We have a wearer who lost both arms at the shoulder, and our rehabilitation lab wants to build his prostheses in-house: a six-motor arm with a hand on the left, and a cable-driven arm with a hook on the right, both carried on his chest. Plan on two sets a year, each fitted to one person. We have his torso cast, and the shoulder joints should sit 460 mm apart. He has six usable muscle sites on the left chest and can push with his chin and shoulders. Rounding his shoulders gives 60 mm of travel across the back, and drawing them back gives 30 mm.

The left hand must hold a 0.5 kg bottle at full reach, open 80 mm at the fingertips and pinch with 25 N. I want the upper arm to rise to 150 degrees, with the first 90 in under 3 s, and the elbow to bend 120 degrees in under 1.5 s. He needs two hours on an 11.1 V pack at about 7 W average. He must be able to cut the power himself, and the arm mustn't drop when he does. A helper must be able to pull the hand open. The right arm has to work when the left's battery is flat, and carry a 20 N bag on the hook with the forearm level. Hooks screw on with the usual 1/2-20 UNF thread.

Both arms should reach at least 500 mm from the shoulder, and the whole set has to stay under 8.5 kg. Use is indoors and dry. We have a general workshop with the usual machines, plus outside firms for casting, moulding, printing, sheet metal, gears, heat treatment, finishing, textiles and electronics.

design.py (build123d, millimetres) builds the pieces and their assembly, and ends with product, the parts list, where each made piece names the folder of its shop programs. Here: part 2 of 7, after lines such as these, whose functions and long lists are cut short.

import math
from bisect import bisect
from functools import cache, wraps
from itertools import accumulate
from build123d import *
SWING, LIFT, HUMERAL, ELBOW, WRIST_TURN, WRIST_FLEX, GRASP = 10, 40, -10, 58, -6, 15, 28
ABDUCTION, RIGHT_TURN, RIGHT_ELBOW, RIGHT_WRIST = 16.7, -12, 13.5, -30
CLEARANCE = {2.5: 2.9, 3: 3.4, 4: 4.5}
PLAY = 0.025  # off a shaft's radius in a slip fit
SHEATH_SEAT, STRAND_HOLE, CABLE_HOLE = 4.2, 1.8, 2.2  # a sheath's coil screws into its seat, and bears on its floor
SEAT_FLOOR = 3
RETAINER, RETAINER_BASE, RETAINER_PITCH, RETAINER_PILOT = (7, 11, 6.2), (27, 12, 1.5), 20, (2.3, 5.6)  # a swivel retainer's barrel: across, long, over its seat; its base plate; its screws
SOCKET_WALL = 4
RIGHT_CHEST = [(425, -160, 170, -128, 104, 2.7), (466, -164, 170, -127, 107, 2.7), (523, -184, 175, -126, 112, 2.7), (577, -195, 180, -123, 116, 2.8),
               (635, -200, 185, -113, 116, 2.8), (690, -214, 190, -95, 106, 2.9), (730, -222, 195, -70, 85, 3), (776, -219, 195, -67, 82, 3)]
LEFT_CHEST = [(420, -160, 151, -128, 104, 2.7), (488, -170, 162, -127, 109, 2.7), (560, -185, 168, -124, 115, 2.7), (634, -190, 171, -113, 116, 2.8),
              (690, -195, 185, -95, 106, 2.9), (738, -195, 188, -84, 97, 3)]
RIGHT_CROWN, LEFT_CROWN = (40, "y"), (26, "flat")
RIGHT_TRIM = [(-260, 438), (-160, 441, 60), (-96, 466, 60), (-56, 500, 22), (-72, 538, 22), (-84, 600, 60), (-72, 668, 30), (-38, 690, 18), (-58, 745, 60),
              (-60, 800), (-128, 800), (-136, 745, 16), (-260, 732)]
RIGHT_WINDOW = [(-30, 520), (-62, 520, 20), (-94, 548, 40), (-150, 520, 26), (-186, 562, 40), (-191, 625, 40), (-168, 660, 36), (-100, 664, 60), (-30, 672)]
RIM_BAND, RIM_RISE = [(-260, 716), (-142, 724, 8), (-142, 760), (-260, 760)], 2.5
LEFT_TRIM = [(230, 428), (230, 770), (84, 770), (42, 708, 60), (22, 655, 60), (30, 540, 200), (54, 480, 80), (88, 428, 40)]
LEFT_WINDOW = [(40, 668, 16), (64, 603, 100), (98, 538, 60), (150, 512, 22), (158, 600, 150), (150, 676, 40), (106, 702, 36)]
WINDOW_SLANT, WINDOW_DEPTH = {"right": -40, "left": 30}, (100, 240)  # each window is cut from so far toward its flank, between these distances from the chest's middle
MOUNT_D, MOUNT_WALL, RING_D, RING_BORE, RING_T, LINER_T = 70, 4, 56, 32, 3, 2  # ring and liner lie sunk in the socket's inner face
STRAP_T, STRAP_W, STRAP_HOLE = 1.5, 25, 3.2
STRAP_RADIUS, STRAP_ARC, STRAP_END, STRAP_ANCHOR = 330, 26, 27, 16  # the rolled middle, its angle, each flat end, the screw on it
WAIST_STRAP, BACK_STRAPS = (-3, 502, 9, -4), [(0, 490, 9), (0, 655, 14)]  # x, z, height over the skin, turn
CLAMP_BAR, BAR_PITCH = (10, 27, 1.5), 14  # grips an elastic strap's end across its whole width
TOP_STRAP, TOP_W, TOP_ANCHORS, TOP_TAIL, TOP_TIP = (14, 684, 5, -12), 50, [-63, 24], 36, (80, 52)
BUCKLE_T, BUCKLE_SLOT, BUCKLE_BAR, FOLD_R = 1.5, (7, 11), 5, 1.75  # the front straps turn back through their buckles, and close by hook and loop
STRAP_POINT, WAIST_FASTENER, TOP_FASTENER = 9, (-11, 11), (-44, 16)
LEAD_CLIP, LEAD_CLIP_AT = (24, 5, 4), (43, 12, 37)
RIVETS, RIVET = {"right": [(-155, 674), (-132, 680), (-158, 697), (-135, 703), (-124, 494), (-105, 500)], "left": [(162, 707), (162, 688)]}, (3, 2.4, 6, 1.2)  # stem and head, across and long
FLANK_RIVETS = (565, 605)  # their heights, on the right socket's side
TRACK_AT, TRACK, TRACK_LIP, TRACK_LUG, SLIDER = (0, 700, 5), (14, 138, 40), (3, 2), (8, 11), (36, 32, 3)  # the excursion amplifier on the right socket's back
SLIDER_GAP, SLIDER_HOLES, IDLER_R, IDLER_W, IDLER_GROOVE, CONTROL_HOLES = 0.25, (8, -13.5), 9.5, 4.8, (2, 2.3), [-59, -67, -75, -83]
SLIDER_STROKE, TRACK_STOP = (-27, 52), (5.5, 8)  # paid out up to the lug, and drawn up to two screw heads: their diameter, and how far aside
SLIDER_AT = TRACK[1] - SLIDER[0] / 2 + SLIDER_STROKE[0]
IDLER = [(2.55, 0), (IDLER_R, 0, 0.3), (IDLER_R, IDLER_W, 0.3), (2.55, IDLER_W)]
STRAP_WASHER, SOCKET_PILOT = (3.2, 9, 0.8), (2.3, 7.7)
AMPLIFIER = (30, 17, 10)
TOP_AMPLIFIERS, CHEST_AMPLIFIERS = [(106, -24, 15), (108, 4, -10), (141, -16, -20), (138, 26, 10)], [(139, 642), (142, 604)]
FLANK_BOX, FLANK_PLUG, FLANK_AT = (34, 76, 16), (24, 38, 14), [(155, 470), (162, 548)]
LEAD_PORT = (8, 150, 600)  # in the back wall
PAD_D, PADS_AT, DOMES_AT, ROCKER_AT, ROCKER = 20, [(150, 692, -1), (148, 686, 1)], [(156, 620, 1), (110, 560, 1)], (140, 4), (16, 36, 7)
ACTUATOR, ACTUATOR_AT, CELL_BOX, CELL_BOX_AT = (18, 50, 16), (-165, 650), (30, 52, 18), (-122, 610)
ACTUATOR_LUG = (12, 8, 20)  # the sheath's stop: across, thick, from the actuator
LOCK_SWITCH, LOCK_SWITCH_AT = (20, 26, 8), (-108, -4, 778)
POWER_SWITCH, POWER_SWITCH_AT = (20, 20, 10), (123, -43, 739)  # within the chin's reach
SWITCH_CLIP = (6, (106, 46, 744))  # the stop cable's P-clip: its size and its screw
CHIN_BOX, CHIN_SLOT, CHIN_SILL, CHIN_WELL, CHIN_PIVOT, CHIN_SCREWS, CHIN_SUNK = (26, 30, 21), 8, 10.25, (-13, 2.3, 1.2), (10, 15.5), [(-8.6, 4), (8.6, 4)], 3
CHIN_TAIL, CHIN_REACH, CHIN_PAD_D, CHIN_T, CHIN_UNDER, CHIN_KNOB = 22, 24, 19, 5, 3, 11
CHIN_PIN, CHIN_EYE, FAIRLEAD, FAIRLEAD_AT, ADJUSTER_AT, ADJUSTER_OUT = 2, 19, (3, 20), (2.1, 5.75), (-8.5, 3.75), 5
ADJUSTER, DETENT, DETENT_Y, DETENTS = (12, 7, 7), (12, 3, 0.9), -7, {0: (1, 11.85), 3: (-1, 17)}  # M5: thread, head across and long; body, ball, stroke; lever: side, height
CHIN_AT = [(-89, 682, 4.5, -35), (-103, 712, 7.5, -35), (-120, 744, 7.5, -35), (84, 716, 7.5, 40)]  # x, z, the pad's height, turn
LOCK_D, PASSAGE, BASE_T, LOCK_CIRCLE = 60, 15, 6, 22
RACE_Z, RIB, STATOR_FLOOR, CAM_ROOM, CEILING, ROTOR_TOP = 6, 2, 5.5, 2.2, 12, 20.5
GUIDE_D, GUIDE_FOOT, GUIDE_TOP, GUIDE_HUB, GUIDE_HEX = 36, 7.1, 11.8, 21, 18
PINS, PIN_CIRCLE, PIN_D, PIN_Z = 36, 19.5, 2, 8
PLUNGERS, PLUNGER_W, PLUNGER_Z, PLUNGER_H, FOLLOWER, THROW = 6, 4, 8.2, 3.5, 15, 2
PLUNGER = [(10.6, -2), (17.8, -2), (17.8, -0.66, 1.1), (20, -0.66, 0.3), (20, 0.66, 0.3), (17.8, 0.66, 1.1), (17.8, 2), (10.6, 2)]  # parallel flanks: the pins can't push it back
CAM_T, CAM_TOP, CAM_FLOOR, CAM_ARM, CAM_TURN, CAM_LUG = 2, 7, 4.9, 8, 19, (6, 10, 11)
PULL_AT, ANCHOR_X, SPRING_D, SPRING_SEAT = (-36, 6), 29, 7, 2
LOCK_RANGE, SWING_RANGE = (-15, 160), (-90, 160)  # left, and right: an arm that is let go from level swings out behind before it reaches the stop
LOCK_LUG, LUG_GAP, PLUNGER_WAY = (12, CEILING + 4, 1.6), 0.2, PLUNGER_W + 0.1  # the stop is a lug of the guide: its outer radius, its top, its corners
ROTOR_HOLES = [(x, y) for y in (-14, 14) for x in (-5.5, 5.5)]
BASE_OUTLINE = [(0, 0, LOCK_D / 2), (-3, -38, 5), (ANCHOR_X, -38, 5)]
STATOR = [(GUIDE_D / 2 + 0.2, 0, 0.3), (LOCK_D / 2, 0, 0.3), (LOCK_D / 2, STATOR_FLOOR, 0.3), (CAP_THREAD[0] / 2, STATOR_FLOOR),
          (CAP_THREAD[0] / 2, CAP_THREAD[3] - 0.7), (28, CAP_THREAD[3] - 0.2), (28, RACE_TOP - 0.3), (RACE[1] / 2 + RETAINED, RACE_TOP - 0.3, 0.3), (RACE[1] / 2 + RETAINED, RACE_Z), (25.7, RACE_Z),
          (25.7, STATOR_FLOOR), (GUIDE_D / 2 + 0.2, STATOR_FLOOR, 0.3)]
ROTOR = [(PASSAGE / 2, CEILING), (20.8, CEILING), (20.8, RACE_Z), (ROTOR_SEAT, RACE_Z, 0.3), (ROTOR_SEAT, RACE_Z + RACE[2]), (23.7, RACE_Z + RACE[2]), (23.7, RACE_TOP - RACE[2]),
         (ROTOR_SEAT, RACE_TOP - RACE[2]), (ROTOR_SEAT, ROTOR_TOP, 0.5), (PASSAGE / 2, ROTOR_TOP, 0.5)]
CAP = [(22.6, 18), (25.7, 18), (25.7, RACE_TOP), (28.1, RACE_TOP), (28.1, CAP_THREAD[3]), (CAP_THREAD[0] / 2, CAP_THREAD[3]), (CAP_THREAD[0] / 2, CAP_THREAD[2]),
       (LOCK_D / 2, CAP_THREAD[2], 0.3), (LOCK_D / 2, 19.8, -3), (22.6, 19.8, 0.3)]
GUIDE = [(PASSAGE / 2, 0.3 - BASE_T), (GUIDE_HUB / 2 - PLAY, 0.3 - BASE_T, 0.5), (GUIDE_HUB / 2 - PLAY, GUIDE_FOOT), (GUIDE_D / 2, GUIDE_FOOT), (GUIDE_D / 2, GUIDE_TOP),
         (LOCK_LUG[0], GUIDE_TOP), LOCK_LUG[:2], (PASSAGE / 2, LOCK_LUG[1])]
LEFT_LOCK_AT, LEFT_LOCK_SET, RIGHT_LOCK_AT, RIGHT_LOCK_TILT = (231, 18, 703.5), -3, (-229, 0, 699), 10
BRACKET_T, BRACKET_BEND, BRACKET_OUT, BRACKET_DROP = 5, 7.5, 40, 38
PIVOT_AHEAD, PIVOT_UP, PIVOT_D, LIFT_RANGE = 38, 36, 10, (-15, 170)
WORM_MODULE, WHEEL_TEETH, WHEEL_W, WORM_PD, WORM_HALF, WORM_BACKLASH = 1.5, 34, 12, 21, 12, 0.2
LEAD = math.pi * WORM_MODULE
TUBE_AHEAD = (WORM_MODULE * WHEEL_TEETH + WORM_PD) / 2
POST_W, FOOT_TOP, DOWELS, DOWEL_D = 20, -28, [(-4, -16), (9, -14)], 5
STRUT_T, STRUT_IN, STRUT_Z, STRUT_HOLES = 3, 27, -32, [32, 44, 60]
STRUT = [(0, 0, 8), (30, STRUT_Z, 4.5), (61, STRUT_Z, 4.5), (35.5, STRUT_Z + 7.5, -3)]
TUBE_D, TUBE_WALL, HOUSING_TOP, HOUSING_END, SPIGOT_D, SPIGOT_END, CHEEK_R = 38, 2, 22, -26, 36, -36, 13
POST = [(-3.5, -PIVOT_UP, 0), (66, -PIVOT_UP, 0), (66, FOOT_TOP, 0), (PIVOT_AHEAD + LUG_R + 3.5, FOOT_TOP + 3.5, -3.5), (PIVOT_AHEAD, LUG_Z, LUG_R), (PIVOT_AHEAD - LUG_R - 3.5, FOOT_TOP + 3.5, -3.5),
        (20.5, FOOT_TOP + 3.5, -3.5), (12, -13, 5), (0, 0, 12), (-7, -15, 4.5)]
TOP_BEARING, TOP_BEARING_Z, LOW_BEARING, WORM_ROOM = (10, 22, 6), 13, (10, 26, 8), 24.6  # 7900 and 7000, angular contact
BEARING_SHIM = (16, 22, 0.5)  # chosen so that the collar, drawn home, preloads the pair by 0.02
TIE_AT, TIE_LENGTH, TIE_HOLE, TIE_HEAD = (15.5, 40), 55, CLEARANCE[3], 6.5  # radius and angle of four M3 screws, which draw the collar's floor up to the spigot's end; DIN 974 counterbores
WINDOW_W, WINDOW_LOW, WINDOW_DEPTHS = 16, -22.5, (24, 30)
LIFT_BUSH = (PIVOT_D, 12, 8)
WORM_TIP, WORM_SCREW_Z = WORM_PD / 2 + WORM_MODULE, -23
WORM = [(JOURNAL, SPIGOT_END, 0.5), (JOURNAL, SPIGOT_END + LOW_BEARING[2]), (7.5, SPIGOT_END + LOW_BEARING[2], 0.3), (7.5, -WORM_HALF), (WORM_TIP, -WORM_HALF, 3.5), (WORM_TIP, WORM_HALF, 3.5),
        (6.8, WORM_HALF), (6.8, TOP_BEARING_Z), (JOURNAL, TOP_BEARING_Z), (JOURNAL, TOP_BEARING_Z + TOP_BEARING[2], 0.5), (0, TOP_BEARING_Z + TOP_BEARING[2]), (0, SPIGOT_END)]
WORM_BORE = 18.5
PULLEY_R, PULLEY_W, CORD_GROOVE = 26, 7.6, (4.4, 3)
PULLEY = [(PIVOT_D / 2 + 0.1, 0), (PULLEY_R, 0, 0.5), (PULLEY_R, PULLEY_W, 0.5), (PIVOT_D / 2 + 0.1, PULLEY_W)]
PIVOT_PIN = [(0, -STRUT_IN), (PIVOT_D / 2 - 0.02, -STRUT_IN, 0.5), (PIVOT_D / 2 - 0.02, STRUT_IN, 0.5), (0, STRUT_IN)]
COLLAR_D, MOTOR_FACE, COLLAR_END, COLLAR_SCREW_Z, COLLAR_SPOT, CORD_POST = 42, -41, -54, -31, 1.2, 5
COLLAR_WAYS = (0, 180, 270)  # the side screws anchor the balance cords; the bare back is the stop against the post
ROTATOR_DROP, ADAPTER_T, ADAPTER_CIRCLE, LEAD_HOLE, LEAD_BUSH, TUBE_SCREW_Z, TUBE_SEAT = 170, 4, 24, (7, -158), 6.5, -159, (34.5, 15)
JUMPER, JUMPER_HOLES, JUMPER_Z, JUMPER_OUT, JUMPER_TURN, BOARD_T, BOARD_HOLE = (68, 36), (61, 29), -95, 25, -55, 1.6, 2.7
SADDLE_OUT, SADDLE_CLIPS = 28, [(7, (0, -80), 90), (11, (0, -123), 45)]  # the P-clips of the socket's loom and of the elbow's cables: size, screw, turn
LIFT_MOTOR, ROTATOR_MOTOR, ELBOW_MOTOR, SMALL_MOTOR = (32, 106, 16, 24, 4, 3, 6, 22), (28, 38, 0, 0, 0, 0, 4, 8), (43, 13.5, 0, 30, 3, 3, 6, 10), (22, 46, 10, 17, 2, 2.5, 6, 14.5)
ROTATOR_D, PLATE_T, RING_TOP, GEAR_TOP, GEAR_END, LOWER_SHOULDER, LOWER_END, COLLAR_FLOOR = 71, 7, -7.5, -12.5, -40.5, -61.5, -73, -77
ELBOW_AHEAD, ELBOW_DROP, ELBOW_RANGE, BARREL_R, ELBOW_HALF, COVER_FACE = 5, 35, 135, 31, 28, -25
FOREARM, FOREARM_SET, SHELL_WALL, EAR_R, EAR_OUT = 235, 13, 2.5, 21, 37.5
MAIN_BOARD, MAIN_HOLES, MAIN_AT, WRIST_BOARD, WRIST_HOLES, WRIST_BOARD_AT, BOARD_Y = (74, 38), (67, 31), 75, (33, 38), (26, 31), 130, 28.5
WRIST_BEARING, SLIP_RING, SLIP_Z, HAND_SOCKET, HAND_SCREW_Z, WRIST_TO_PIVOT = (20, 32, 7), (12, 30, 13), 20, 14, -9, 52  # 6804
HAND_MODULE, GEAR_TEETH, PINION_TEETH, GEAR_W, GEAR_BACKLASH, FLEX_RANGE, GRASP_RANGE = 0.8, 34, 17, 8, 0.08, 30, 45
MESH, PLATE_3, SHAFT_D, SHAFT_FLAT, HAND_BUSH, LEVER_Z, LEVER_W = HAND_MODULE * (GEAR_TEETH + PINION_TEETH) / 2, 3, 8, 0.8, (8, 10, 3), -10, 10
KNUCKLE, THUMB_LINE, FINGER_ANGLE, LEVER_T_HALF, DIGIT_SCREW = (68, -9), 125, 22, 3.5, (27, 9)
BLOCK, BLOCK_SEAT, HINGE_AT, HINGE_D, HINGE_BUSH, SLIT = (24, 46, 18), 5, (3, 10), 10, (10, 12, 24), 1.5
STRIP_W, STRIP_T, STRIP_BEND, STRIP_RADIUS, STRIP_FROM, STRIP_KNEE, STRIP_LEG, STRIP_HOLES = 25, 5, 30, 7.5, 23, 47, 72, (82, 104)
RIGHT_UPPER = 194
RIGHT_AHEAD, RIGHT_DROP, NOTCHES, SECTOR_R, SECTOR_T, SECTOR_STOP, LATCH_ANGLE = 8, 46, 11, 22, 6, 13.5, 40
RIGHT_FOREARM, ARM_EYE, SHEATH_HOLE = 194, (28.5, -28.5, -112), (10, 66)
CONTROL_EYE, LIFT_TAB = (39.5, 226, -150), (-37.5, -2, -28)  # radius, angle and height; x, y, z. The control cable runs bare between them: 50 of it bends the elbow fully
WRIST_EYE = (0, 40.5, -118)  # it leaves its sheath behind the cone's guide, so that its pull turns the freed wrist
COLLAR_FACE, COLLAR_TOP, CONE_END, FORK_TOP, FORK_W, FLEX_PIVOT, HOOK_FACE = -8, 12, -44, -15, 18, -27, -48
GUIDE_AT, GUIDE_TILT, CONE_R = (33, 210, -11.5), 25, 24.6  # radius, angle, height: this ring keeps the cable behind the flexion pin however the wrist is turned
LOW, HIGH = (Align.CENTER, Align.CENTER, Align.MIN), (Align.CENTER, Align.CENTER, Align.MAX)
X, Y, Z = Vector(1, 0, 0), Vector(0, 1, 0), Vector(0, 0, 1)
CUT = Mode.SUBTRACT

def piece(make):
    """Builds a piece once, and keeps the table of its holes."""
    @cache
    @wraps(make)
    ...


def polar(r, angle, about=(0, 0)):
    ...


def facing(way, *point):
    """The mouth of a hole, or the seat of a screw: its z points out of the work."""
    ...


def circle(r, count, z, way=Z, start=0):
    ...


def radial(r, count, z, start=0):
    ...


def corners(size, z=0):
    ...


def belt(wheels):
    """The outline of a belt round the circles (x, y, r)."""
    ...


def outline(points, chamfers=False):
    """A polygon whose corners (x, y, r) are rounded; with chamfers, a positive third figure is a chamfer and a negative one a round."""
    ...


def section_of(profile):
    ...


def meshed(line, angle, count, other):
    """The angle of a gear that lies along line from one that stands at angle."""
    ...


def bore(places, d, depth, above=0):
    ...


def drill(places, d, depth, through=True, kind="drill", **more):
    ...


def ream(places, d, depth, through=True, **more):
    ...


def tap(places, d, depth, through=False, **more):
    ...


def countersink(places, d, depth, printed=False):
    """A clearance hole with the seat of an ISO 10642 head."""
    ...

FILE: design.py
def section(x, y0, y1, z0, z1, n):
    """A superellipse across X at x: n is 2 for an ellipse and 3 for a full one."""
    y, half, mid, edges = (y0 + y1) / 2, (y1 - y0) / 2, (z0 + z1) / 2, []
    for high in (z1 - mid, z0 - mid):
        turns = [k * math.pi / 400 for k in range(401)]
        fine = [Vector(x, y + half * math.copysign(abs(math.cos(t)) ** (2 / n), math.cos(t)), mid + high * abs(math.sin(t)) ** (2 / n) * (0 < k < 400)) for k, t in enumerate(turns)]
        run = [0, *accumulate((b - a).length for a, b in zip(fine, fine[1:]))]
        spots = [(bisect(run, s := run[-1] * k / 12) - 1, s) for k in range(1, 12)]
        points = [fine[0], *(fine[i] + (fine[i + 1] - fine[i]) * ((s - run[i]) / (run[i + 1] - run[i])) for i, s in spots), fine[-1]]
        ways = [Vector(0, 0, way * high).normalized() * (run[-1] / 12) for way in (1, -1)]
        edges.append(Edge.make_spline(points, ways, parameters=list(range(13)), scale=False))
    return Wire(edges)


def closing(row, depth, how):
    """Rows that close the last one over depth: a "dome", a ridge along "y", or "flat" with a round edge."""
    x, y0, y1, z0, z1, n = row
    y, z, rows = (y0 + y1) / 2, (z0 + z1) / 2, []
    for f in (1, 0.99, 0.97, 0.93, 0.87, 0.8, 0.7, 0.6, 0.5, 0.4, 0.3, 0.2, 0.12):
        fy, fz = {"dome": (f, f), "y": (1, f), "flat": (1, 1)}[how]
        edge = depth * (1 - f) * (how == "flat")
        rows.append((x - depth * (1 - math.sqrt(1 - f * f)), y + (y0 - y) * fy + edge, y + (y1 - y) * fy - edge, z + (z0 - z) * fz + edge, z + (z1 - z) * fz - edge, n))
    return rows


def even(rows, count):
    """Rows at even steps, on curves that pass through the given ones and never overshoot them."""
    steps = [math.hypot(b[0] - a[0], max(abs(v - u) for u, v in zip(a[1:5], b[1:5]))) for a, b in zip(rows, rows[1:])]
    rates = [[(v - u) / h for u, v in zip(a, b)] for a, b, h in zip(rows, rows[1:], steps)]
    slopes = [rates[0], *([2 * p * q / (p + q) if p * q > 0 else 0 for p, q in zip(a, b)] for a, b in zip(rates, rates[1:])), rates[-1]]
    out = []
    for i in range(count):
        s, k = i * sum(steps) / (count - 1), 0
        while k < len(steps) - 1 and s > steps[k]:
            s, k = s - steps[k], k + 1
        t, h = s / steps[k], steps[k]
        out.append([(1 + 2 * t) * (1 - t) ** 2 * a + t * (1 - t) ** 2 * h * p + t * t * (3 - 2 * t) * b + t * t * (t - 1) * h * q for a, b, p, q in zip(rows[k], rows[k + 1], slopes[k], slopes[k + 1])])
    return out


def laid(rows, wall=0, end=None, count=16):
    if wall:
        near = [(rows[max(k - 1, 0)], rows[min(k + 1, len(rows) - 1)]) for k in range(len(rows))]
        rows = [(r[0], *(r[i] + wall * math.hypot(1, (b[i] - a[i]) / (b[0] - a[0])) * (1 if i % 2 else -1) for i in range(1, 5)), r[5]) for r, (a, b) in zip(rows, near)]
        rows = [(rows[0][0] - 1, *rows[0][1:]), *rows[1:-1], (rows[-1][0] + (-wall if end else 1), *rows[-1][1:])]
    return even(rows[:-1] + closing(rows[-1], end[0] - wall, end[1]) if end else rows, count)


def skin(rows, at, wall=0, end=None, count=16):
    """A smooth solid through the rows along at's x; with wall, the room inside it, which runs past an open end."""
    return Solid.make_loft([at * section(*row) for row in laid(rows, wall, end, count)])


def digit(path, radii):
    """A finger: round sections along a curve, closed by a round tip."""
    curve, rings = Edge.make_spline([Vector(*p) for p in path]), []
    stem = 1 - radii[1] / curve.length
    stations = [(stem * k / 12, radii[0] + (radii[1] - radii[0]) * (k / 12) ** 1.5) for k in range(13)]
    stations += [(stem + (1 - stem) * math.sin(a), radii[1] * math.cos(a)) for a in (0.45, 0.85, 1.15, 1.42)]
    for t, r in stations:
        way = curve.tangent_at(t)
        rings.append(Wire.make_circle(r, Plane(curve.position_at(t), x_dir=way.cross(Z).normalized(), z_dir=way)))
    return Solid.make_loft(rings)


def slab(x, y, z):
    """A box by its spans."""
    return Solid.make_box(x[1] - x[0], y[1] - y[0], z[1] - z[0], Plane((x[0], y[0], z[0])))


UPRIGHT, DOWNWARD, HANGING = Plane((0, 0, 0), x_dir=Z, z_dir=Y), Plane((0, 0, 0), x_dir=-Z, z_dir=-Y), Plane((0, 0, 0), x_dir=-Z, z_dir=Y)  # where lofts lie
SIDE, FRONT, FLIP = Location(Plane.YZ), Location(Plane.XZ), Rot(180, 0, 0)
CHESTS = {"right": (RIGHT_CHEST, RIGHT_CROWN), "left": (LEFT_CHEST, LEFT_CROWN)}


def on_chest(side, x, z, rise=0, turn=0, back=False):
    """The frame that stands on a socket's skin at x, z: its z points out of the chest and its y up."""
    rows = laid(CHESTS[side][0], 0, CHESTS[side][1], 120)

    def point(x, z):
        k = bisect([r[0] for r in rows], z)
        t = (z - rows[k - 1][0]) / (rows[k][0] - rows[k - 1][0])
        _, x0, x1, y0, y1, n = (a + (b - a) * t for a, b in zip(rows[k - 1], rows[k]))
        return Vector(x, (y0 + y1) / 2 + (y1 - y0) / 2 * (1 - abs((2 * x - x0 - x1) / (x1 - x0)) ** n) ** (1 / n) * (1 if back else -1), z)

    up = point(x, z + 2) - point(x, z - 2)
    out = (point(x + 2, z) - point(x - 2, z)).cross(up).normalized() * (-1 if back else 1)
    return Location(Plane(point(x, z) + out * rise, x_dir=Z.cross(out).normalized(), z_dir=out)) * Rot(0, 0, turn)


def on_flank(z, rise):
    """The same on the right socket's side, at its widest."""
    rows = laid(RIGHT_CHEST, 0, RIGHT_CROWN, 120)
    k = bisect([r[0] for r in rows], z)
    low, high = (Vector(r[1], (r[3] + r[4]) / 2, r[0]) for r in rows[k - 1:k + 1])
    out = (high - low).cross(Y).normalized()
    return facing(out, *(low + (high - low) * ((z - low.Z) / (high.Z - low.Z)) + out * rise))


CHINS = [on_chest("right" if at[0] < 0 else "left", *at) for at in CHIN_AT]
BANDS = [on_chest("left", *WAIST_STRAP), *(on_chest("left", *at, back=True) for at in BACK_STRAPS)]
BAND_ANCHORS = [Pos(0, 0, -STRAP_RADIUS) * Rot(0, s * STRAP_ARC / 2, 0) * Pos(s * STRAP_ANCHOR, 0, STRAP_RADIUS) for s in (-1, 1)]
TOP_BAND = on_chest("left", *TOP_STRAP)
TRACK_SEAT = on_chest("right", *TRACK_AT, back=True)
SLIDER_SEAT = TRACK_SEAT * Pos(SLIDER_AT, 0, SLIDER_GAP)
TRACK_STOPS = [TRACK_SEAT * Pos(SLIDER_AT - SLIDER_STROKE[1] - (SLIDER[0] + TRACK_STOP[0]) / 2, s * TRACK_STOP[1]) for s in (1, -1)]
CONTROL_BAND, CABLE_PLANE = TRACK_SEAT * Pos(0, 0, SLIDER_GAP + SLIDER[2]), TRACK_SEAT * Pos(0, 0, SLIDER_GAP + SLIDER[2] + 0.1 + IDLER_W / 2)
CABLE_ASIDE = IDLER_R - IDLER_GROOVE[1] + 0.8
IDLER_SEAT = SLIDER_SEAT * Pos(SLIDER_HOLES[0], 0, SLIDER[2])
BUCKLE_RISE, FOLD = Pos(0, 0, STRAP_T + FOLD_R - BUCKLE_T / 2), BUCKLE_SLOT[1] + math.sqrt(FOLD_R ** 2 - (BUCKLE_T / 2) ** 2)  # the fold's axis lies so far from the buckle's screw
BUCKLES = [BANDS[0] * BAND_ANCHORS[1] * BUCKLE_RISE * Rot(0, 0, 180), TOP_BAND * Pos(TOP_ANCHORS[0], 0, 0) * BUCKLE_RISE]
STRAP_ENDS = [BANDS[0] * BAND_ANCHORS[0], TOP_BAND * Pos(TOP_ANCHORS[1], 0, 0), CONTROL_BAND * Pos(CONTROL_HOLES[2], 0, 0)]
ANCHORS = STRAP_ENDS + BUCKLES
BAR_SEATS, BAR_HOLES = [band * a for band in BANDS[1:] for a in BAND_ANCHORS], [Pos(0, s * BAR_PITCH / 2) for s in (1, -1)]
RIVET_SEATS = {side: [on_chest(side, x, z, -0.3) for x, z in places] for side, places in RIVETS.items()}
RIVET_SEATS["right"] += [on_flank(z, -0.3) for z in FLANK_RIVETS]
FLANKS = [on_chest("left", x, z, 2, back=True) for x, z in FLANK_AT]
ACTUATOR_SEAT, CELL_SEAT = on_chest("right", *ACTUATOR_AT, 3, 180, back=True), on_chest("right", *CELL_BOX_AT, 3, back=True)
ACTUATOR_AXIS = facing(Y, 0, ACTUATOR[1] / 2, ACTUATOR[2] / 2)
PORT = on_chest("left", *LEAD_PORT[1:], back=True)
SHELF = [Pos(x, y, LEFT_CHEST[-1][0] + 1) * Rot(0, 0, turn) for x, y, turn in TOP_AMPLIFIERS]
FORCE_PADS, DOMES = ([on_chest("left", x, z, -SOCKET_WALL, back=way > 0) * FLIP for x, z, way in places] for places in (PADS_AT, DOMES_AT))
ROCKER_SEAT = Pos(*ROCKER_AT, LEFT_CHEST[-1][0] - SOCKET_WALL + 0.5) * FLIP

BRACKET = Pos(*LEFT_LOCK_AT)
LEFT_LOCK = BRACKET * Rot(0, 0, 180 + LEFT_LOCK_SET)
LEFT_ROTOR = LEFT_LOCK * Rot(0, 0, SWING)
PIVOT = LEFT_ROTOR * Rot(0, 0, 180) * Pos(0, -PIVOT_AHEAD, ROTOR_TOP + PIVOT_UP)
UPPER_ARM = PIVOT * Rot(-LIFT, 0, 0)
TUBE = UPPER_ARM * Pos(0, -TUBE_AHEAD, 0)
WORM_SHAFT = TUBE * Rot(0, 0, 90 + WHEEL_TEETH * LIFT)
JUMPER_SEAT = Rot(0, 0, JUMPER_TURN) * Location(Plane((JUMPER_OUT, 0, JUMPER_Z), x_dir=Z, z_dir=X))
SADDLE_SEATS = [SIDE * Pos(*at, SADDLE_OUT) * Rot(0, 0, turn) for _, at, turn in SADDLE_CLIPS]
ROTATOR = TUBE * Pos(0, 0, -ROTATOR_DROP)
ROTATOR_OUT = ROTATOR * Rot(0, 0, HUMERAL)
ELBOW_AXIS = ROTATOR_OUT * Pos(0, -ELBOW_AHEAD, COLLAR_FLOOR - ELBOW_DROP)
ELBOW_DRIVE = ELBOW_AXIS * SIDE
FORE = ELBOW_AXIS * Rot(-ELBOW, 0, 0)
MAIN_SEAT, WRIST_SEAT_AT = (Location(Plane((0, BOARD_Y, -s), x_dir=-Z, z_dir=-Y)) for s in (MAIN_AT, WRIST_BOARD_AT))
WRIST_END = Pos(0, FOREARM_SET, -FOREARM)
WRIST = FORE * WRIST_END
WRIST_OUT = WRIST * Rot(0, 0, WRIST_TURN)
TO_HAND = Location(Plane((0, 0, -WRIST_TO_PIVOT), x_dir=-Z, z_dir=Y))
HAND = WRIST_OUT * TO_HAND * Rot(0, 0, WRIST_FLEX)
THUMB_AT, FLEX_MOTOR, GRASP_MOTOR = polar(HAND_MODULE * GEAR_TEETH, THUMB_LINE, KNUCKLE), (MESH, 0), (KNUCKLE[0] - MESH, KNUCKLE[1])
THUMB_SHUT = meshed(THUMB_LINE, FINGER_ANGLE, GEAR_TEETH, GEAR_TEETH) - 35 * 360 / GEAR_TEETH
FINGER_AXIS = HAND * Pos(*KNUCKLE) * Rot(0, 0, FINGER_ANGLE - GRASP)
THUMB_AXIS = HAND * Pos(*THUMB_AT) * Rot(0, 0, THUMB_SHUT + GRASP)
FLEX_PINION = HAND * Pos(*FLEX_MOTOR) * Rot(0, 0, meshed(0, -WRIST_FLEX, GEAR_TEETH, PINION_TEETH))
GRASP_PINION = HAND * Pos(*GRASP_MOTOR) * Rot(0, 0, meshed(180, FINGER_ANGLE - GRASP, GEAR_TEETH, PINION_TEETH))

RIGHT_LOCK = Pos(*RIGHT_LOCK_AT) * Rot(0, -RIGHT_LOCK_TILT, 0) * Location(Plane((0, 0, 0), x_dir=-Y, z_dir=-X))
HINGE_BLOCK = RIGHT_LOCK * Pos(0, 0, ROTOR_TOP)
YOKE_ANGLE = ABDUCTION + RIGHT_LOCK_TILT + STRIP_BEND  # from the rotor's face
YOKE_AXIS = HINGE_BLOCK * Location(Plane((0, *HINGE_AT), x_dir=-Y, z_dir=-X)) * Rot(0, 0, YOKE_ANGLE)
TO_ARM = Rot(0, 0, -STRIP_BEND) * Location(Plane((0, 0, 0), x_dir=-Y, z_dir=-X))
RIGHT_ARM = YOKE_AXIS * TO_ARM
TURN_AXIS = RIGHT_ARM * Pos(0, 0, -RIGHT_UPPER)
TURN_OUT = TURN_AXIS * Rot(0, 0, RIGHT_TURN)
RIGHT_AXIS = TURN_OUT * Pos(0, -RIGHT_AHEAD, -RIGHT_DROP)
RIGHT_FORE = RIGHT_AXIS * Rot(-RIGHT_ELBOW, 0, 0)
RIGHT_END = RIGHT_FORE * Pos(0, RIGHT_AHEAD, -RIGHT_FOREARM)
CONE = RIGHT_END * Rot(0, 0, RIGHT_WRIST)
FLEX_AXIS = CONE * Pos(0, 0, FLEX_PIVOT) * FRONT
HOOK_SEAT = CONE * Pos(0, 0, HOOK_FACE)
ON_CONE = Rot(0, 0, GUIDE_AT[1]) * Location(Plane((GUIDE_AT[0], 0, GUIDE_AT[2]), x_dir=-Z, z_dir=X)) * Rot(0, 0, GUIDE_TILT)  # the guide's eye; the cable runs along its x
UPPER_BASE = Rot(0, 0, CONTROL_EYE[1]) * Location(Plane((CONTROL_EYE[0], 0, CONTROL_EYE[2]), x_dir=-Z, z_dir=X))
TAB_BASE, WRIST_BASE = Location(Plane(LIFT_TAB, x_dir=Z, z_dir=-X)), Location(Plane(WRIST_EYE, x_dir=-Z, z_dir=Y))
BASE_HOLES = [Pos(s * RETAINER_PITCH / 2, 0) for s in (1, -1)]
LEG = Location(Plane((-BRACKET_OUT, 0, -BRACKET_DROP), x_dir=Y, z_dir=X))
MOUNTS = {"right": RIGHT_LOCK * Pos(0, 0, -BASE_T), "left": BRACKET * LEG * Rot(0, 0, 45)}


# ---- Sockets, straps and chin levers
def pad(seat, width, height, depth=22):
    """A flat seat that stands out of a socket's skin."""
    with BuildPart() as boss:
        with BuildSketch(Plane(seat)):
            RectangleRounded(width, height, min(width, height) / 4)
        extrude(amount=-depth)
    return boss.part


def eye(at, d):
    """A short loop on a shell, which guides sheaths."""
    return Pos(*at[:2], at[2] - 4) * tube(d, d + 5, 8)


def retainer_seat(seat):
    """A flat on a shell for a swivel retainer's base plate."""
    add(pad(seat, RETAINER_BASE[0] + 1, RETAINER_BASE[1], 9))
    bore([seat * p for p in BASE_HOLES], *RETAINER_PILOT)


def sheath_seat(mouth, length):
    """Takes a sheath's end; only its cable goes on through the floor."""
    bore([mouth], SHEATH_SEAT, length - SEAT_FLOOR)
    bore([mouth], CABLE_HOLE, length)


def window_room(side, window):
    """The window's outline lies on the skin. It is cut aslant, so that its rim is blunt on the flank as well as in front."""
    plane = Plane((0, 0, 0), z_dir=(*polar(1, WINDOW_SLANT[side] - 90), 0)).offset(WINDOW_DEPTH[0])
    runs = [[plane.to_local_coords(on_chest(side, p.X, p.Y).position) for p in edge.positions([k / 4 for k in range(5)])] for edge in outline(window).edges()]
    with BuildPart() as room:
        with BuildSketch(plane):
            with BuildLine():
                for run in runs:
                    Spline([(p.X, p.Y) for p in run])
            make_face()
        extrude(amount=WINDOW_DEPTH[1] - WINDOW_DEPTH[0])
    return room.part


def socket_shell(side, trim, window, pads, band=None):
    rows, crown = CHESTS[side]
    anchors, bars, chins = ([seat for seat in seats if (seat.position.X < 0) == (side == "right")] for seats in (ANCHORS, BAR_SEATS, CHINS))
    keep = Solid.extrude((Plane.XZ.offset(-200) * outline(trim)).face(), -400 * Y)
    with BuildPart() as socket:
        add(skin(rows, UPRIGHT, 0, crown, 30))
        if band:
            add(skin(rows, UPRIGHT, -RIM_RISE, crown, 30) & Solid.extrude((Plane.XZ.offset(-200) * outline(band)).face(), -400 * Y))
        add(keep, mode=Mode.INTERSECT)
        add(window_room(side, window), mode=CUT)
        add(pads + [pad(a, 18, 20) for a in anchors] + [pad(b, 18, CLAMP_BAR[1] + 2) for b in bars] + [pad(c, *CHIN_BOX[:2], 14) for c in chins])
        with Locations(MOUNTS[side]):
            Cylinder(MOUNT_D / 2, 30, align=HIGH)
        add(skin(rows, UPRIGHT, SOCKET_WALL, crown, 30), mode=CUT)
        with Locations(*chins):
            Box(CHIN_BOX[0] + 1, CHIN_BOX[1] + 1, CHIN_BOX[2], align=LOW, mode=CUT)
        bore([MOUNTS[side] * Pos(0, 0, -MOUNT_WALL)], RING_D + 1, 25)
        bore([MOUNTS[side]], MOUNT_D + 2, 0, above=6)
        bore([MOUNTS[side] * p for p in circle(LOCK_CIRCLE, 4, 0)], CLEARANCE[4], MOUNT_WALL + 1)
        bore(anchors + [b * p for b in bars for p in BAR_HOLES] + [c * Pos(x, y) for c in chins for x, y in CHIN_SCREWS], *SOCKET_PILOT)
        bore(RIVET_SEATS[side], RIVET[2] + 0.4, 0, above=2)
        bore(RIVET_SEATS[side], *RIVET[:2])
    return socket.part


@piece
def make_right_socket():
    (wide, thick, away), (start, end, across) = ACTUATOR_LUG, TRACK
    rail = 2 * SLIDER_GAP + SLIDER[2]
    pads = [pad(ACTUATOR_SEAT, *ACTUATOR[:2]), pad(CELL_SEAT, *CELL_BOX[:2]), pad(Pos(*LOCK_SWITCH_AT), *LOCK_SWITCH[:2], 8),
            pad(ACTUATOR_SEAT * Pos(0, (ACTUATOR[1] + thick) / 2 + away, ACTUATOR[2] - 3), wide, thick, 25),
            TRACK_SEAT * slab((start, end), (-across / 2, across / 2), (-24, rail + TRACK_LIP[1])), TRACK_SEAT * slab((end, end + TRACK_LUG[0]), (-across / 2, across / 2), (-24, TRACK_LUG[1]))]
    with BuildPart() as socket:
        add(socket_shell("right", RIGHT_TRIM, RIGHT_WINDOW, pads, RIM_BAND))
        for half, top in ((SLIDER[1] / 2 + SLIDER_GAP, rail), (SLIDER[1] / 2 - TRACK_LIP[0], TRACK_LUG[1])):  # the slider's T-slot
            add(TRACK_SEAT * slab((start - 1, end), (-half, half), (0, top)), mode=CUT)
        bore(TRACK_STOPS, *SOCKET_PILOT)
        lug = [CABLE_PLANE * facing(X, end + TRACK_LUG[0], s * CABLE_ASIDE, 0) for s in (1, -1)]
        sheath_seat(lug[0], TRACK_LUG[0])
        bore(lug[1:], CABLE_HOLE, TRACK_LUG[0])  # the cable's swaged end bears here
        sheath_seat(ACTUATOR_SEAT * ACTUATOR_AXIS * Pos(0, 0, away + thick), thick)
    return socket.part


@piece
def make_left_socket():
    pads = [pad(seat, *size[:2], 14) for seat, size in zip(FLANKS, (FLANK_BOX, FLANK_PLUG))] + [pad(seat, *AMPLIFIER[:2], 4) for seat in SHELF] + [pad(Pos(*POWER_SWITCH_AT), *POWER_SWITCH[:2], 8)]
    pads.append(pad(Pos(*SWITCH_CLIP[1]), 12, 12, 9))
    with BuildPart() as socket:
        add(socket_shell("left", LEFT_TRIM, LEFT_WINDOW, pads))
        with Locations(*(seat * Pos(0, 0, -0.5) for seat in FORCE_PADS + DOMES)):  # flat seats inside
            Cylinder(PAD_D / 2 + 1, 12, align=LOW, mode=CUT)
        with Locations(ROCKER_SEAT):
            Box(ROCKER[0] + 1, ROCKER[1] + 1, 8, align=LOW, mode=CUT)
        bore([PORT], LEAD_PORT[0], 8, above=3)
        bore([Pos(*SWITCH_CLIP[1])], *SOCKET_PILOT)
    return socket.part


@piece
def make_mounting_ring():
    with BuildPart() as ring:
        Cylinder(RING_D / 2, RING_T, align=LOW)
        Hole(RING_BORE / 2)
        countersink(circle(LOCK_CIRCLE, 4, 0, -Z), 4, RING_T)
    return ring.part


@piece
def make_mount_liner():
    with BuildPart() as liner:
        Cylinder(RING_D / 2, LINER_T, align=HIGH)
    return liner.part


def strap_edge(start, heading, runs):
    """A strap seen from its edge. Its underside starts there; a run is a length, or a bend (angle, inner radius) that turns up if the angle is positive."""
    with BuildSketch() as side:
        with BuildLine():
            ends = [start, polar(STRAP_T, heading + 90, start)]
            Line(*ends)
            for run in runs:
                if isinstance(run, tuple):
                    angle, r = run
                    radii = (r + STRAP_T, r) if angle > 0 else (-r, -r - STRAP_T)
                    centre = polar(radii[0], heading + 90, ends[0])
                    arcs = [[polar(radius, heading - 90 + angle * t, centre) for t in (0, 0.5, 1)] for radius in radii]
                    for arc in arcs:
                        ThreePointArc(*arc)
                    ends, heading = [arc[2] for arc in arcs], heading + angle
                else:
                    for end in ends:
                        Line(end, polar(run, heading, end))
                    ends = [polar(run, heading, end) for end in ends]
            Line(*ends)
        make_face()
    return Plane.XZ * side.sketch


BAND_START = BAND_ANCHORS[0] * Pos(STRAP_ANCHOR - STRAP_END, 0, 0)
BACK_RUNS = [STRAP_END, (-STRAP_ARC, STRAP_RADIUS), STRAP_END]
WAIST_RUNS = [*BACK_RUNS[:2], STRAP_ANCHOR - FOLD, (180, FOLD_R), STRAP_ANCHOR - FOLD, (STRAP_ARC, STRAP_RADIUS + STRAP_T + 2 * FOLD_R), STRAP_END]
TOP_FOLD = TOP_ANCHORS[0] + FOLD
TOP_RUNS = [TOP_TIP[0] - TOP_FOLD, (180, FOLD_R), TOP_TAIL - TOP_FOLD]
TOP_FACE = 2 * (STRAP_T + FOLD_R)
CLIP_SEAT = TOP_BAND * Pos(*LEAD_CLIP_AT[:2], TOP_FACE) * Rot(0, 0, LEAD_CLIP_AT[2])


def rolled_strap(runs, anchors):
    with BuildPart() as strap:
        extrude(strap_edge((BAND_START.position.X, BAND_START.position.Z), STRAP_ARC / 2, runs), STRAP_W / 2, both=True)
        with Locations(*(BAND_START * Pos(0, s * STRAP_W / 2) * Rot(0, 0, 45) for s in (1, -1))):  # the pointed end
            Box(STRAP_POINT * math.sqrt(2), STRAP_POINT * math.sqrt(2), 3 * TOP_FACE, mode=CUT)
        bore(anchors, STRAP_HOLE, 1, above=3)
    return strap.part


@piece
def make_elastic_strap():  # drawn and cut at the length that it has when worn
    return rolled_strap(BACK_RUNS, [a * p for a in BAND_ANCHORS for p in BAR_HOLES])


@piece
def make_clamp_bar():
    with BuildPart() as bar:
        with BuildSketch():
            RectangleRounded(*CLAMP_BAR[:2], 3)
            with Locations(*BAR_HOLES):
                Circle(STRAP_HOLE / 2, mode=CUT)
        extrude(amount=CLAMP_BAR[2])
    return bar.part


@piece
def make_waist_strap():
    return rolled_strap(WAIST_RUNS, BAND_ANCHORS[:1])


@piece
def make_top_strap():
    with BuildPart() as strap:
        extrude(strap_edge((TOP_TIP[0], TOP_FACE), 180, TOP_RUNS), TOP_W / 2, both=True)
        extrude(outline([(TOP_TIP[0], -TOP_W / 2), (TOP_TIP[0], TOP_W / 2), (TOP_TIP[1], TOP_W / 2)]), TOP_FACE, mode=CUT)
        bore([Pos(TOP_ANCHORS[1], 0, STRAP_T)], STRAP_HOLE, STRAP_T)
    return strap.part


@piece
def make_control_strap():
    holes = [SLIDER_AT + SLIDER_HOLES[1], *CONTROL_HOLES]  # the row of holes takes up the cable's slack
    with BuildPart() as strap:
        with BuildSketch():
            with Locations(((holes[0] + holes[-1]) / 2, 0)):
                RectangleRounded(holes[0] - holes[-1] + 2 * (STRAP_END - STRAP_ANCHOR), STRAP_W, 3)
            with Locations(*((x, 0) for x in holes)):
                Circle(STRAP_HOLE / 2, mode=CUT)
        extrude(amount=STRAP_T)
    return strap.part


@piece
def make_harness_slider():
    with BuildPart() as slider:
        with BuildSketch():
            RectangleRounded(*SLIDER[:2], 3)
        extrude(amount=SLIDER[2])
        for x, d in zip(SLIDER_HOLES, (4, 3)):
            tap([Pos(x, 0, SLIDER[2])], d, SLIDER[2], through=True)
    return slider.part


@piece
def make_harness_pulley():
    return grooved(IDLER, IDLER_R, IDLER_W / 2, IDLER_GROOVE)


def buckle(strap):
    """A slotted plate for a strap of that width."""
    half, (near, far) = strap / 2 + 1.5, BUCKLE_SLOT
    with BuildPart() as plate:
        with BuildSketch():
            add(belt([(-4, 7, 3), (-4, -7, 3), (near - 1, -half, 3), (far + BUCKLE_BAR - 3, -half, 3), (far + BUCKLE_BAR - 3, half, 3), (near - 1, half, 3)]))
            with Locations(((near + far) / 2, 0)):
                RectangleRounded(far - near, strap + 2, 1, mode=CUT)
            Circle(STRAP_HOLE / 2, mode=CUT)
        extrude(amount=BUCKLE_T)
    return plate.part


@piece
def make_buckle():
    return buckle(STRAP_W)


@piece
def make_top_buckle():
    return buckle(TOP_W)


FAIRLEADS = [facing(-Y, s * FAIRLEAD_AT[0], -CHIN_BOX[1] / 2, FAIRLEAD_AT[1]) for s in (1, -1)]
CHIN_WAY = CHIN_SLOT + 0.3


def chin_wall(side, y, z, out=0):
    return facing(side * X, side * (CHIN_BOX[0] / 2 + out), y, z)

@piece
def make_chin_housing():
    front, back, floor = CHIN_WELL
    with BuildPart() as housing:
        with BuildSketch():
            RectangleRounded(*CHIN_BOX[:2], 2)
        extrude(amount=CHIN_BOX[2])
        with Locations((0, 0, CHIN_SILL)):
            Box(CHIN_WAY, *CHIN_BOX[1:], align=LOW, mode=CUT)
        with BuildSketch(Plane.XY.offset(floor)):
            with Locations((0, (front + back) / 2)):
                RectangleRounded(CHIN_WAY, back - front, 2.1)
        extrude(amount=CHIN_SILL, mode=CUT)
        screws = [Pos(x, y, CHIN_BOX[2]) for x, y in CHIN_SCREWS]
        drill(screws, 6, CHIN_SUNK, through=False)
        drill(screws, 3.2, CHIN_BOX[2])
        ream([chin_wall(1, *CHIN_PIVOT)], CHIN_PIN, CHIN_BOX[0])
        ream(FAIRLEADS, *FAIRLEAD, through=False)
        tap([*(chin_wall(s, *ADJUSTER_AT) for s in (1, -1)), *(chin_wall(s, DETENT_Y, z) for s, z in DETENTS.values())], 5, (CHIN_BOX[0] - CHIN_WAY) / 2 + 0.2, through=True)
    return housing.part


@piece
def make_chin_lever():
    with BuildPart() as lever:
        with BuildSketch(Plane.XY.offset(-CHIN_UNDER)):
            with Locations((0, (CHIN_REACH - CHIN_TAIL) / 2)):
                Rectangle(CHIN_SLOT, CHIN_REACH + CHIN_TAIL)
            with Locations((0, CHIN_REACH)):
                Circle(CHIN_PAD_D / 2)
            fillet(vertices().group_by(Axis.Y)[1], 2.5)
        extrude(amount=CHIN_T)
        add(slab((-CHIN_SLOT / 2, CHIN_SLOT / 2), (-CHIN_TAIL, CHIN_SLOT - CHIN_TAIL), (0, CHIN_KNOB)))
        drill([facing(X, CHIN_SLOT / 2, 0, 0)], CHIN_PIN + 0.1, CHIN_SLOT)
        drill([Pos(0, -CHIN_EYE, CHIN_KNOB)], 4, 6, through=False)  # the cord's knot lies in it
        drill([Pos(0, -CHIN_EYE, CHIN_KNOB)], STRAND_HOLE, CHIN_KNOB + CHIN_UNDER)
    return lever.part


# ---- Locking joint
STATOR_SCREWS = circle(LOCK_CIRCLE + 0.5, 4, -BASE_T, -Z, 45)
PLUNGER_PLACES = [Rot(0, 0, 360 * k / PLUNGERS) for k in range(PLUNGERS)]
CAM_SLOT = [(FOLLOWER, 0), polar(FOLLOWER - THROW, -CAM_TURN)]


def moved(places, z):
    """The same holes where they enter the next piece, z further in."""
    return [p * Pos(0, 0, -z) for p in places]


@piece
def make_lock_base():
    with BuildPart() as base:
        extrude(belt(BASE_OUTLINE), -BASE_T)
        with Locations((ANCHOR_X, PULL_AT[0])):
            Box(*CAM_LUG, align=LOW)
        drill([Pos()], GUIDE_HEX, BASE_T)
        with BuildSketch():
            RegularPolygon(GUIDE_HEX / 2 + PLAY, 6, major_radius=False)
        extrude(amount=-BASE_T, mode=CUT)
        countersink(STATOR_SCREWS, 3, BASE_T)
        tap(circle(LOCK_CIRCLE, 4, -BASE_T, -Z), 4, BASE_T, through=True)
        seat = [facing(-X, ANCHOR_X - CAM_LUG[0] / 2, *PULL_AT)]
        drill(seat, SPRING_D + 0.5, SPRING_SEAT, through=False)
        drill(seat, STRAND_HOLE, CAM_LUG[0])
        drill([facing(X, ANCHOR_X + CAM_LUG[0] / 2, *PULL_AT)], SHEATH_SEAT, SPRING_SEAT, through=False)
    return base.part


@piece
def make_lock_stator():
    flank = [(CAM_ARM / 2, -32), (CAM_ARM / 2, -23), (CAM_ARM, -14)]
    notch = [(-x, y) for x, y in flank[::-1]] + [polar(math.hypot(x, y), math.degrees(math.atan2(y, x)) + CAM_TURN) for x, y in flank]
    with BuildPart() as stator:
        revolve(section_of(STATOR), Axis.Z)
        extrude(outline(notch), CAM_ROOM, mode=CUT)  # its flanks stop the cam ring's arm
        tap(moved(STATOR_SCREWS, BASE_T), 3, STATOR_FLOOR, through=True)
    return stator.part


def between_ways(r, start, end):
    """The ring round the passage, from a plunger's way at one angle to a way at another."""
    with BuildSketch() as sketch:
        Circle(r)
        Polygon((0, 0), *(polar(2 * r, start + (end - start) * k / 4) for k in range(5)), align=None, mode=Mode.INTERSECT)
        Circle(PASSAGE / 2 - 1, mode=CUT)
        with Locations(Rot(0, 0, start), Rot(0, 0, end)):
            Rectangle(2 * r, PLUNGER_WAY, align=(Align.MIN, Align.CENTER), mode=CUT)
        fillet([flank.vertices().sort_by_distance((0, 0, 0))[-1] for flank in sketch.edges().filter_by(GeomType.LINE)], LOCK_LUG[2])
    return sketch.sketch


@piece
def make_plunger_guide():
    with BuildPart() as guide:
        revolve(section_of(GUIDE), Axis.Z)
        with BuildSketch(Plane.XY.offset(GUIDE_TOP)):  # leaves the stop lug
            Circle(GUIDE_D / 2)
            add(between_ways(LOCK_LUG[0], 0, 360 / PLUNGERS), mode=CUT)
        extrude(amount=LOCK_LUG[1], mode=CUT)
        with Locations(*(p * Pos(GUIDE_D / 3, 0, PLUNGER_Z) for p in PLUNGER_PLACES)):
            Box(GUIDE_D / 2, PLUNGER_WAY, GUIDE_TOP, align=LOW, mode=CUT)
        with BuildSketch(Plane.XY.offset(GUIDE_FOOT)):  # these slots take the cam's side thrust off the plungers
            with PolarLocations(FOLLOWER - THROW / 2, PLUNGERS):
                SlotCenterToCenter(THROW + 0.4, PIN_D + 0.1)
        extrude(amount=PLUNGER_Z - GUIDE_FOOT, mode=CUT)
        with BuildSketch():
            Circle(GUIDE_HUB)
            RegularPolygon(GUIDE_HEX / 2, 6, major_radius=False, mode=CUT)
        extrude(amount=-BASE_T, mode=CUT)
    return guide.part


def lock_rotor(swing):
    """Its rebate lets the stop lug through that swing."""
    with BuildPart() as rotor:
        revolve(section_of(ROTOR), Axis.Z)
        extrude(Plane.XY.offset(CEILING) * between_ways(LOCK_LUG[0] + LUG_GAP, -swing[1], 360 / PLUNGERS - swing[0]), LOCK_LUG[1] + LUG_GAP - CEILING, mode=CUT)
        ream(circle(PIN_CIRCLE, PINS, CEILING, -Z, 180 / PINS), PIN_D, 4, through=False)
        tap([facing(-Z, x, y, CEILING) for x, y in ROTOR_HOLES], 4, ROTOR_TOP - CEILING, through=True)
    return rotor.part


@piece
def make_lock_rotor():
    return lock_rotor(LOCK_RANGE)


@piece
def make_swing_rotor():
    return lock_rotor(SWING_RANGE)


def plain(profile):
    """A piece that is only turned."""
    with BuildPart() as part:
        revolve(section_of(profile), Axis.Z)
    return part.part


@piece
def make_lock_cap():
    return plain(CAP)


@piece
def make_plunger():
    with BuildPart() as plunger:
        extrude(Plane.XY.offset(PLUNGER_Z) * outline(PLUNGER), PLUNGER_H)
        ream([Pos(FOLLOWER, 0, PLUNGER_Z + PLUNGER_H)], PIN_D, PLUNGER_H)
    return plunger.part


@piece
def make_cam_ring():
    root, end = -math.sqrt((GUIDE_D / 2 + 2) ** 2 - (CAM_ARM / 2 + 2) ** 2), PULL_AT[0] - CAM_LUG[1] / 2
    with BuildPart() as ring:
        extrude(belt([(0, 0, GUIDE_D / 2), (-CAM_ARM / 2 - 2, root, -2), (-CAM_ARM / 2, end, 0), (CAM_ARM / 2, end, 0), (CAM_ARM / 2 + 2, root, -2)]), CAM_T)
        Cylinder(GUIDE_D / 2 - 0.25, CAM_TOP, align=LOW)
        with BuildSketch(Plane.XY.offset(CAM_FLOOR)):
            with Locations(*PLUNGER_PLACES):
                SlotArc(Edge.make_line(*CAM_SLOT), PIN_D + 0.15)
        extrude(amount=CAM_TOP, mode=CUT)
        with Locations((0, PULL_AT[0])):
            Box(*CAM_LUG, align=LOW)
        bore([Pos(0, 0, CAM_TOP)], GUIDE_HUB, CAM_TOP)
        seat = [facing(X, CAM_LUG[0] / 2, *PULL_AT)]
        drill(seat, SPRING_D + 0.5, SPRING_SEAT, through=False)
        drill(seat, STRAND_HOLE, CAM_LUG[0])
    return ring.part


SPRING_FROM = CAM_LUG[0] / 2 - SPRING_SEAT
SPRING_FITTED, SPRING_WIRE = ANCHOR_X - 2 * SPRING_FROM, 0.7


@piece
def make_lock_spring():
    return tube(SPRING_D - 2 * SPRING_WIRE, SPRING_D, SPRING_FITTED)


BRACKET_SCREWS = circle(LOCK_CIRCLE, 4, -BASE_T - BRACKET_T, -Z, LEFT_LOCK_SET)


@piece
def make_bracket():
    top, half = -BASE_T, LOCK_D / 2
    with BuildPart() as bracket:
        side = [(-BRACKET_OUT, -BRACKET_DROP), (BRACKET_T - BRACKET_OUT, -BRACKET_DROP), (BRACKET_T - BRACKET_OUT, top - BRACKET_T, BRACKET_BEND), (0, top - BRACKET_T), (0, top), (-BRACKET_OUT, top, BRACKET_BEND + BRACKET_T)]
        extrude(Plane.XZ * outline(side), half, both=True)
        extrude(Plane.XY.offset(top) * belt([(0, 0, half), (-1, half, 0), (-1, -half, 0)]), -BRACKET_T)
        extrude(Plane(LEG * Rot(0, 0, -90)) * belt([(0, 0, half), (-1, half, 0), (-1, -half, 0)]), BRACKET_T)
        drill([Pos(0, 0, top)], PASSAGE, BRACKET_T)
        drill(BRACKET_SCREWS, CLEARANCE[4], BRACKET_T)
        tap([LEG * p for p in circle(LOCK_CIRCLE, 4, 0, -Z, 45)], 4, BRACKET_T, through=True)
    return bracket.part


# ---- Shoulder lift
POST_SCREWS = [Pos(x, PIVOT_AHEAD + y, FOOT_TOP) for x, y in ROTOR_HOLES]
COLLAR_SCREWS = [seat for angle in COLLAR_WAYS for seat in radial(COLLAR_D / 2, 1, COLLAR_SCREW_Z, angle)]
TUBE_SCREWS = radial(TUBE_D / 2, 4, TUBE_SCREW_Z, JUMPER_TURN + 45)
TIE_SEAT = MOTOR_FACE + 0.5 + TIE_LENGTH
TIE_SCREWS = corners(polar(2 * TIE_AT[0], TIE_AT[1]), TIE_SEAT)
TIE_POCKETS = (-TIE_AT[1], 180 + TIE_AT[1])  # the two front heads lie in pockets that are open to the side, where a counterbore would leave a skin


def motor_holes(motor, z, way, start=0):
    return circle(motor[3] / 2, motor[4], z, way, start)


@piece
def make_wheel_post():
    with BuildPart() as post:
        extrude(Plane.YZ * belt(POST), POST_W / 2, both=True)
        add(slab((-WHEEL_W / 2 - 0.05, WHEEL_W / 2 + 0.05), (-20, 30), (FOOT_TOP, 20)), mode=CUT)
        ream([facing(X, POST_W / 2, 0, 0)], PIVOT_D, POST_W)
        ream([facing(X, POST_W / 2, *p) for p in DOWELS], DOWEL_D, POST_W)
        drill(POST_SCREWS, CLEARANCE[4], PIVOT_UP + FOOT_TOP)
        tap([facing(s * X, s * POST_W / 2, y, STRUT_Z) for s in (1, -1) for y in STRUT_HOLES], 3, 6.5)
    return post.part


WORM_ROOT = WORM_PD / 2 - 1.25 * WORM_MODULE
WORM_GAP = LEAD / 2 - 2.5 * WORM_MODULE * math.tan(math.radians(20))  # the groove's width at its root


@piece
def make_worm():
    flare = WORM_GAP / 2 + (WORM_TIP + 0.3 - WORM_ROOT) * math.tan(math.radians(20))
    gap = Plane.XZ * outline([(WORM_ROOT, -WORM_GAP / 2), (WORM_TIP + 0.3, -flare), (WORM_TIP + 0.3, flare), (WORM_ROOT, WORM_GAP / 2)])
    turn = Solid.sweep(gap.face(), Wire([Edge.make_helix(LEAD, LEAD, WORM_PD / 2)]), is_frenet=True)
    with BuildPart() as worm:
        revolve(section_of(WORM), Axis.Z)
        for k in range(-3, 3):
            add(Pos(0, 0, k * LEAD) * turn, mode=CUT)
        ream([facing(-Z, 0, 0, SPIGOT_END)], LIFT_MOTOR[6], WORM_BORE, through=False)
        tap(radial(7.5, 1, WORM_SCREW_Z), 4, 5.5, through=True)
    return worm.part


@piece
def make_worm_housing():
    r, axis = TUBE_D / 2, -TUBE_AHEAD
    with BuildPart() as housing:
        extrude(Plane.XY.offset(HOUSING_END) * belt([(0, axis, r), (r, CHEEK_R + 1, 0), (-r, CHEEK_R + 1, 0)]), HOUSING_TOP - HOUSING_END)
        extrude(Plane.YZ * belt([(axis - r - 1, HOUSING_END, 0), (axis + r, HOUSING_END, 0), (0, 0, CHEEK_R), (axis + r, HOUSING_TOP, 0), (axis - r - 1, HOUSING_TOP, 0)]), r + 1, both=True, mode=Mode.INTERSECT)
        with Locations((0, axis, SPIGOT_END)):
            Cylinder(SPIGOT_D / 2, HOUSING_END - SPIGOT_END, align=LOW)
        add(slab((-POST_W / 2 - 0.1, POST_W / 2 + 0.1), (axis + r, 20), (-30, 30)), mode=CUT)  # between the cheeks
        for depth, top in zip(WINDOW_DEPTHS, (HOUSING_TOP + 8, TOP_BEARING_Z)):  # the wheel's way to the worm
            with BuildSketch(Plane.XZ.offset(depth)):
                with Locations((0, (top + WINDOW_LOW) / 2)):
                    RectangleRounded(WINDOW_W, top - WINDOW_LOW, 4.2)
            extrude(amount=-depth, mode=CUT)
        mouth = [facing(-Z, 0, axis, SPIGOT_END)]
        for d, top in ((LOW_BEARING[1], SPIGOT_END + LOW_BEARING[2]), (WORM_ROOM, TOP_BEARING_Z), (TOP_BEARING[1], TOP_BEARING_Z + TOP_BEARING[2] + BEARING_SHIM[2])):
            bore(mouth, d, top - SPIGOT_END)
        ream([facing(X, r, 0, 0)], LIFT_BUSH[1], TUBE_D)
        tap([Pos(0, axis) * p for p in moved(COLLAR_SCREWS, (COLLAR_D - SPIGOT_D) / 2)], 3, 5.5, through=True)
        ties = [Pos(0, axis) * p for p in TIE_SCREWS]
        drill(moved([p for p in ties if p.position.Y > axis], TIE_SEAT - HOUSING_TOP), TIE_HEAD, HOUSING_TOP - TIE_SEAT, through=False)
        for angle in TIE_POCKETS:
            extrude(Plane.XY.offset(TIE_SEAT) * belt([(*polar(out, angle, (0, axis)), TIE_HEAD / 2) for out in (TIE_AT[0], r)]), HOUSING_TOP - TIE_SEAT, mode=CUT)
        drill(ties, TIE_HOLE, TIE_SEAT - SPIGOT_END)
    return housing.part


@piece
def make_pivot_pin():
    with BuildPart() as pin:
        revolve(section_of(PIVOT_PIN), Axis.Z)
        tap([facing(s * Z, 0, 0, s * STRUT_IN) for s in (1, -1)], 4, 9)
    return pin.part


def grooved(profile, r, middle, groove):
    with BuildPart() as wheel:
        revolve(section_of(profile), Axis.Z)
        revolve(section_of([(r - groove[1], middle - groove[0] / 2), (r + 1, middle - groove[0] / 2), (r + 1, middle + groove[0] / 2), (r - groove[1], middle + groove[0] / 2)]), Axis.Z, mode=CUT)
    return wheel.part


@piece
def make_cord_pulley():
    return grooved(PULLEY, PULLEY_R, PULLEY_W / 2, CORD_GROOVE)


@piece
def make_strut():
    with BuildPart() as strut:
        extrude(belt(STRUT), STRUT_T)
        drill([Pos(0, 0, STRUT_T)], CLEARANCE[4], STRUT_T)
        drill([Pos(y, STRUT_Z, STRUT_T) for y in STRUT_HOLES], CLEARANCE[3], STRUT_T)
    return strut.part
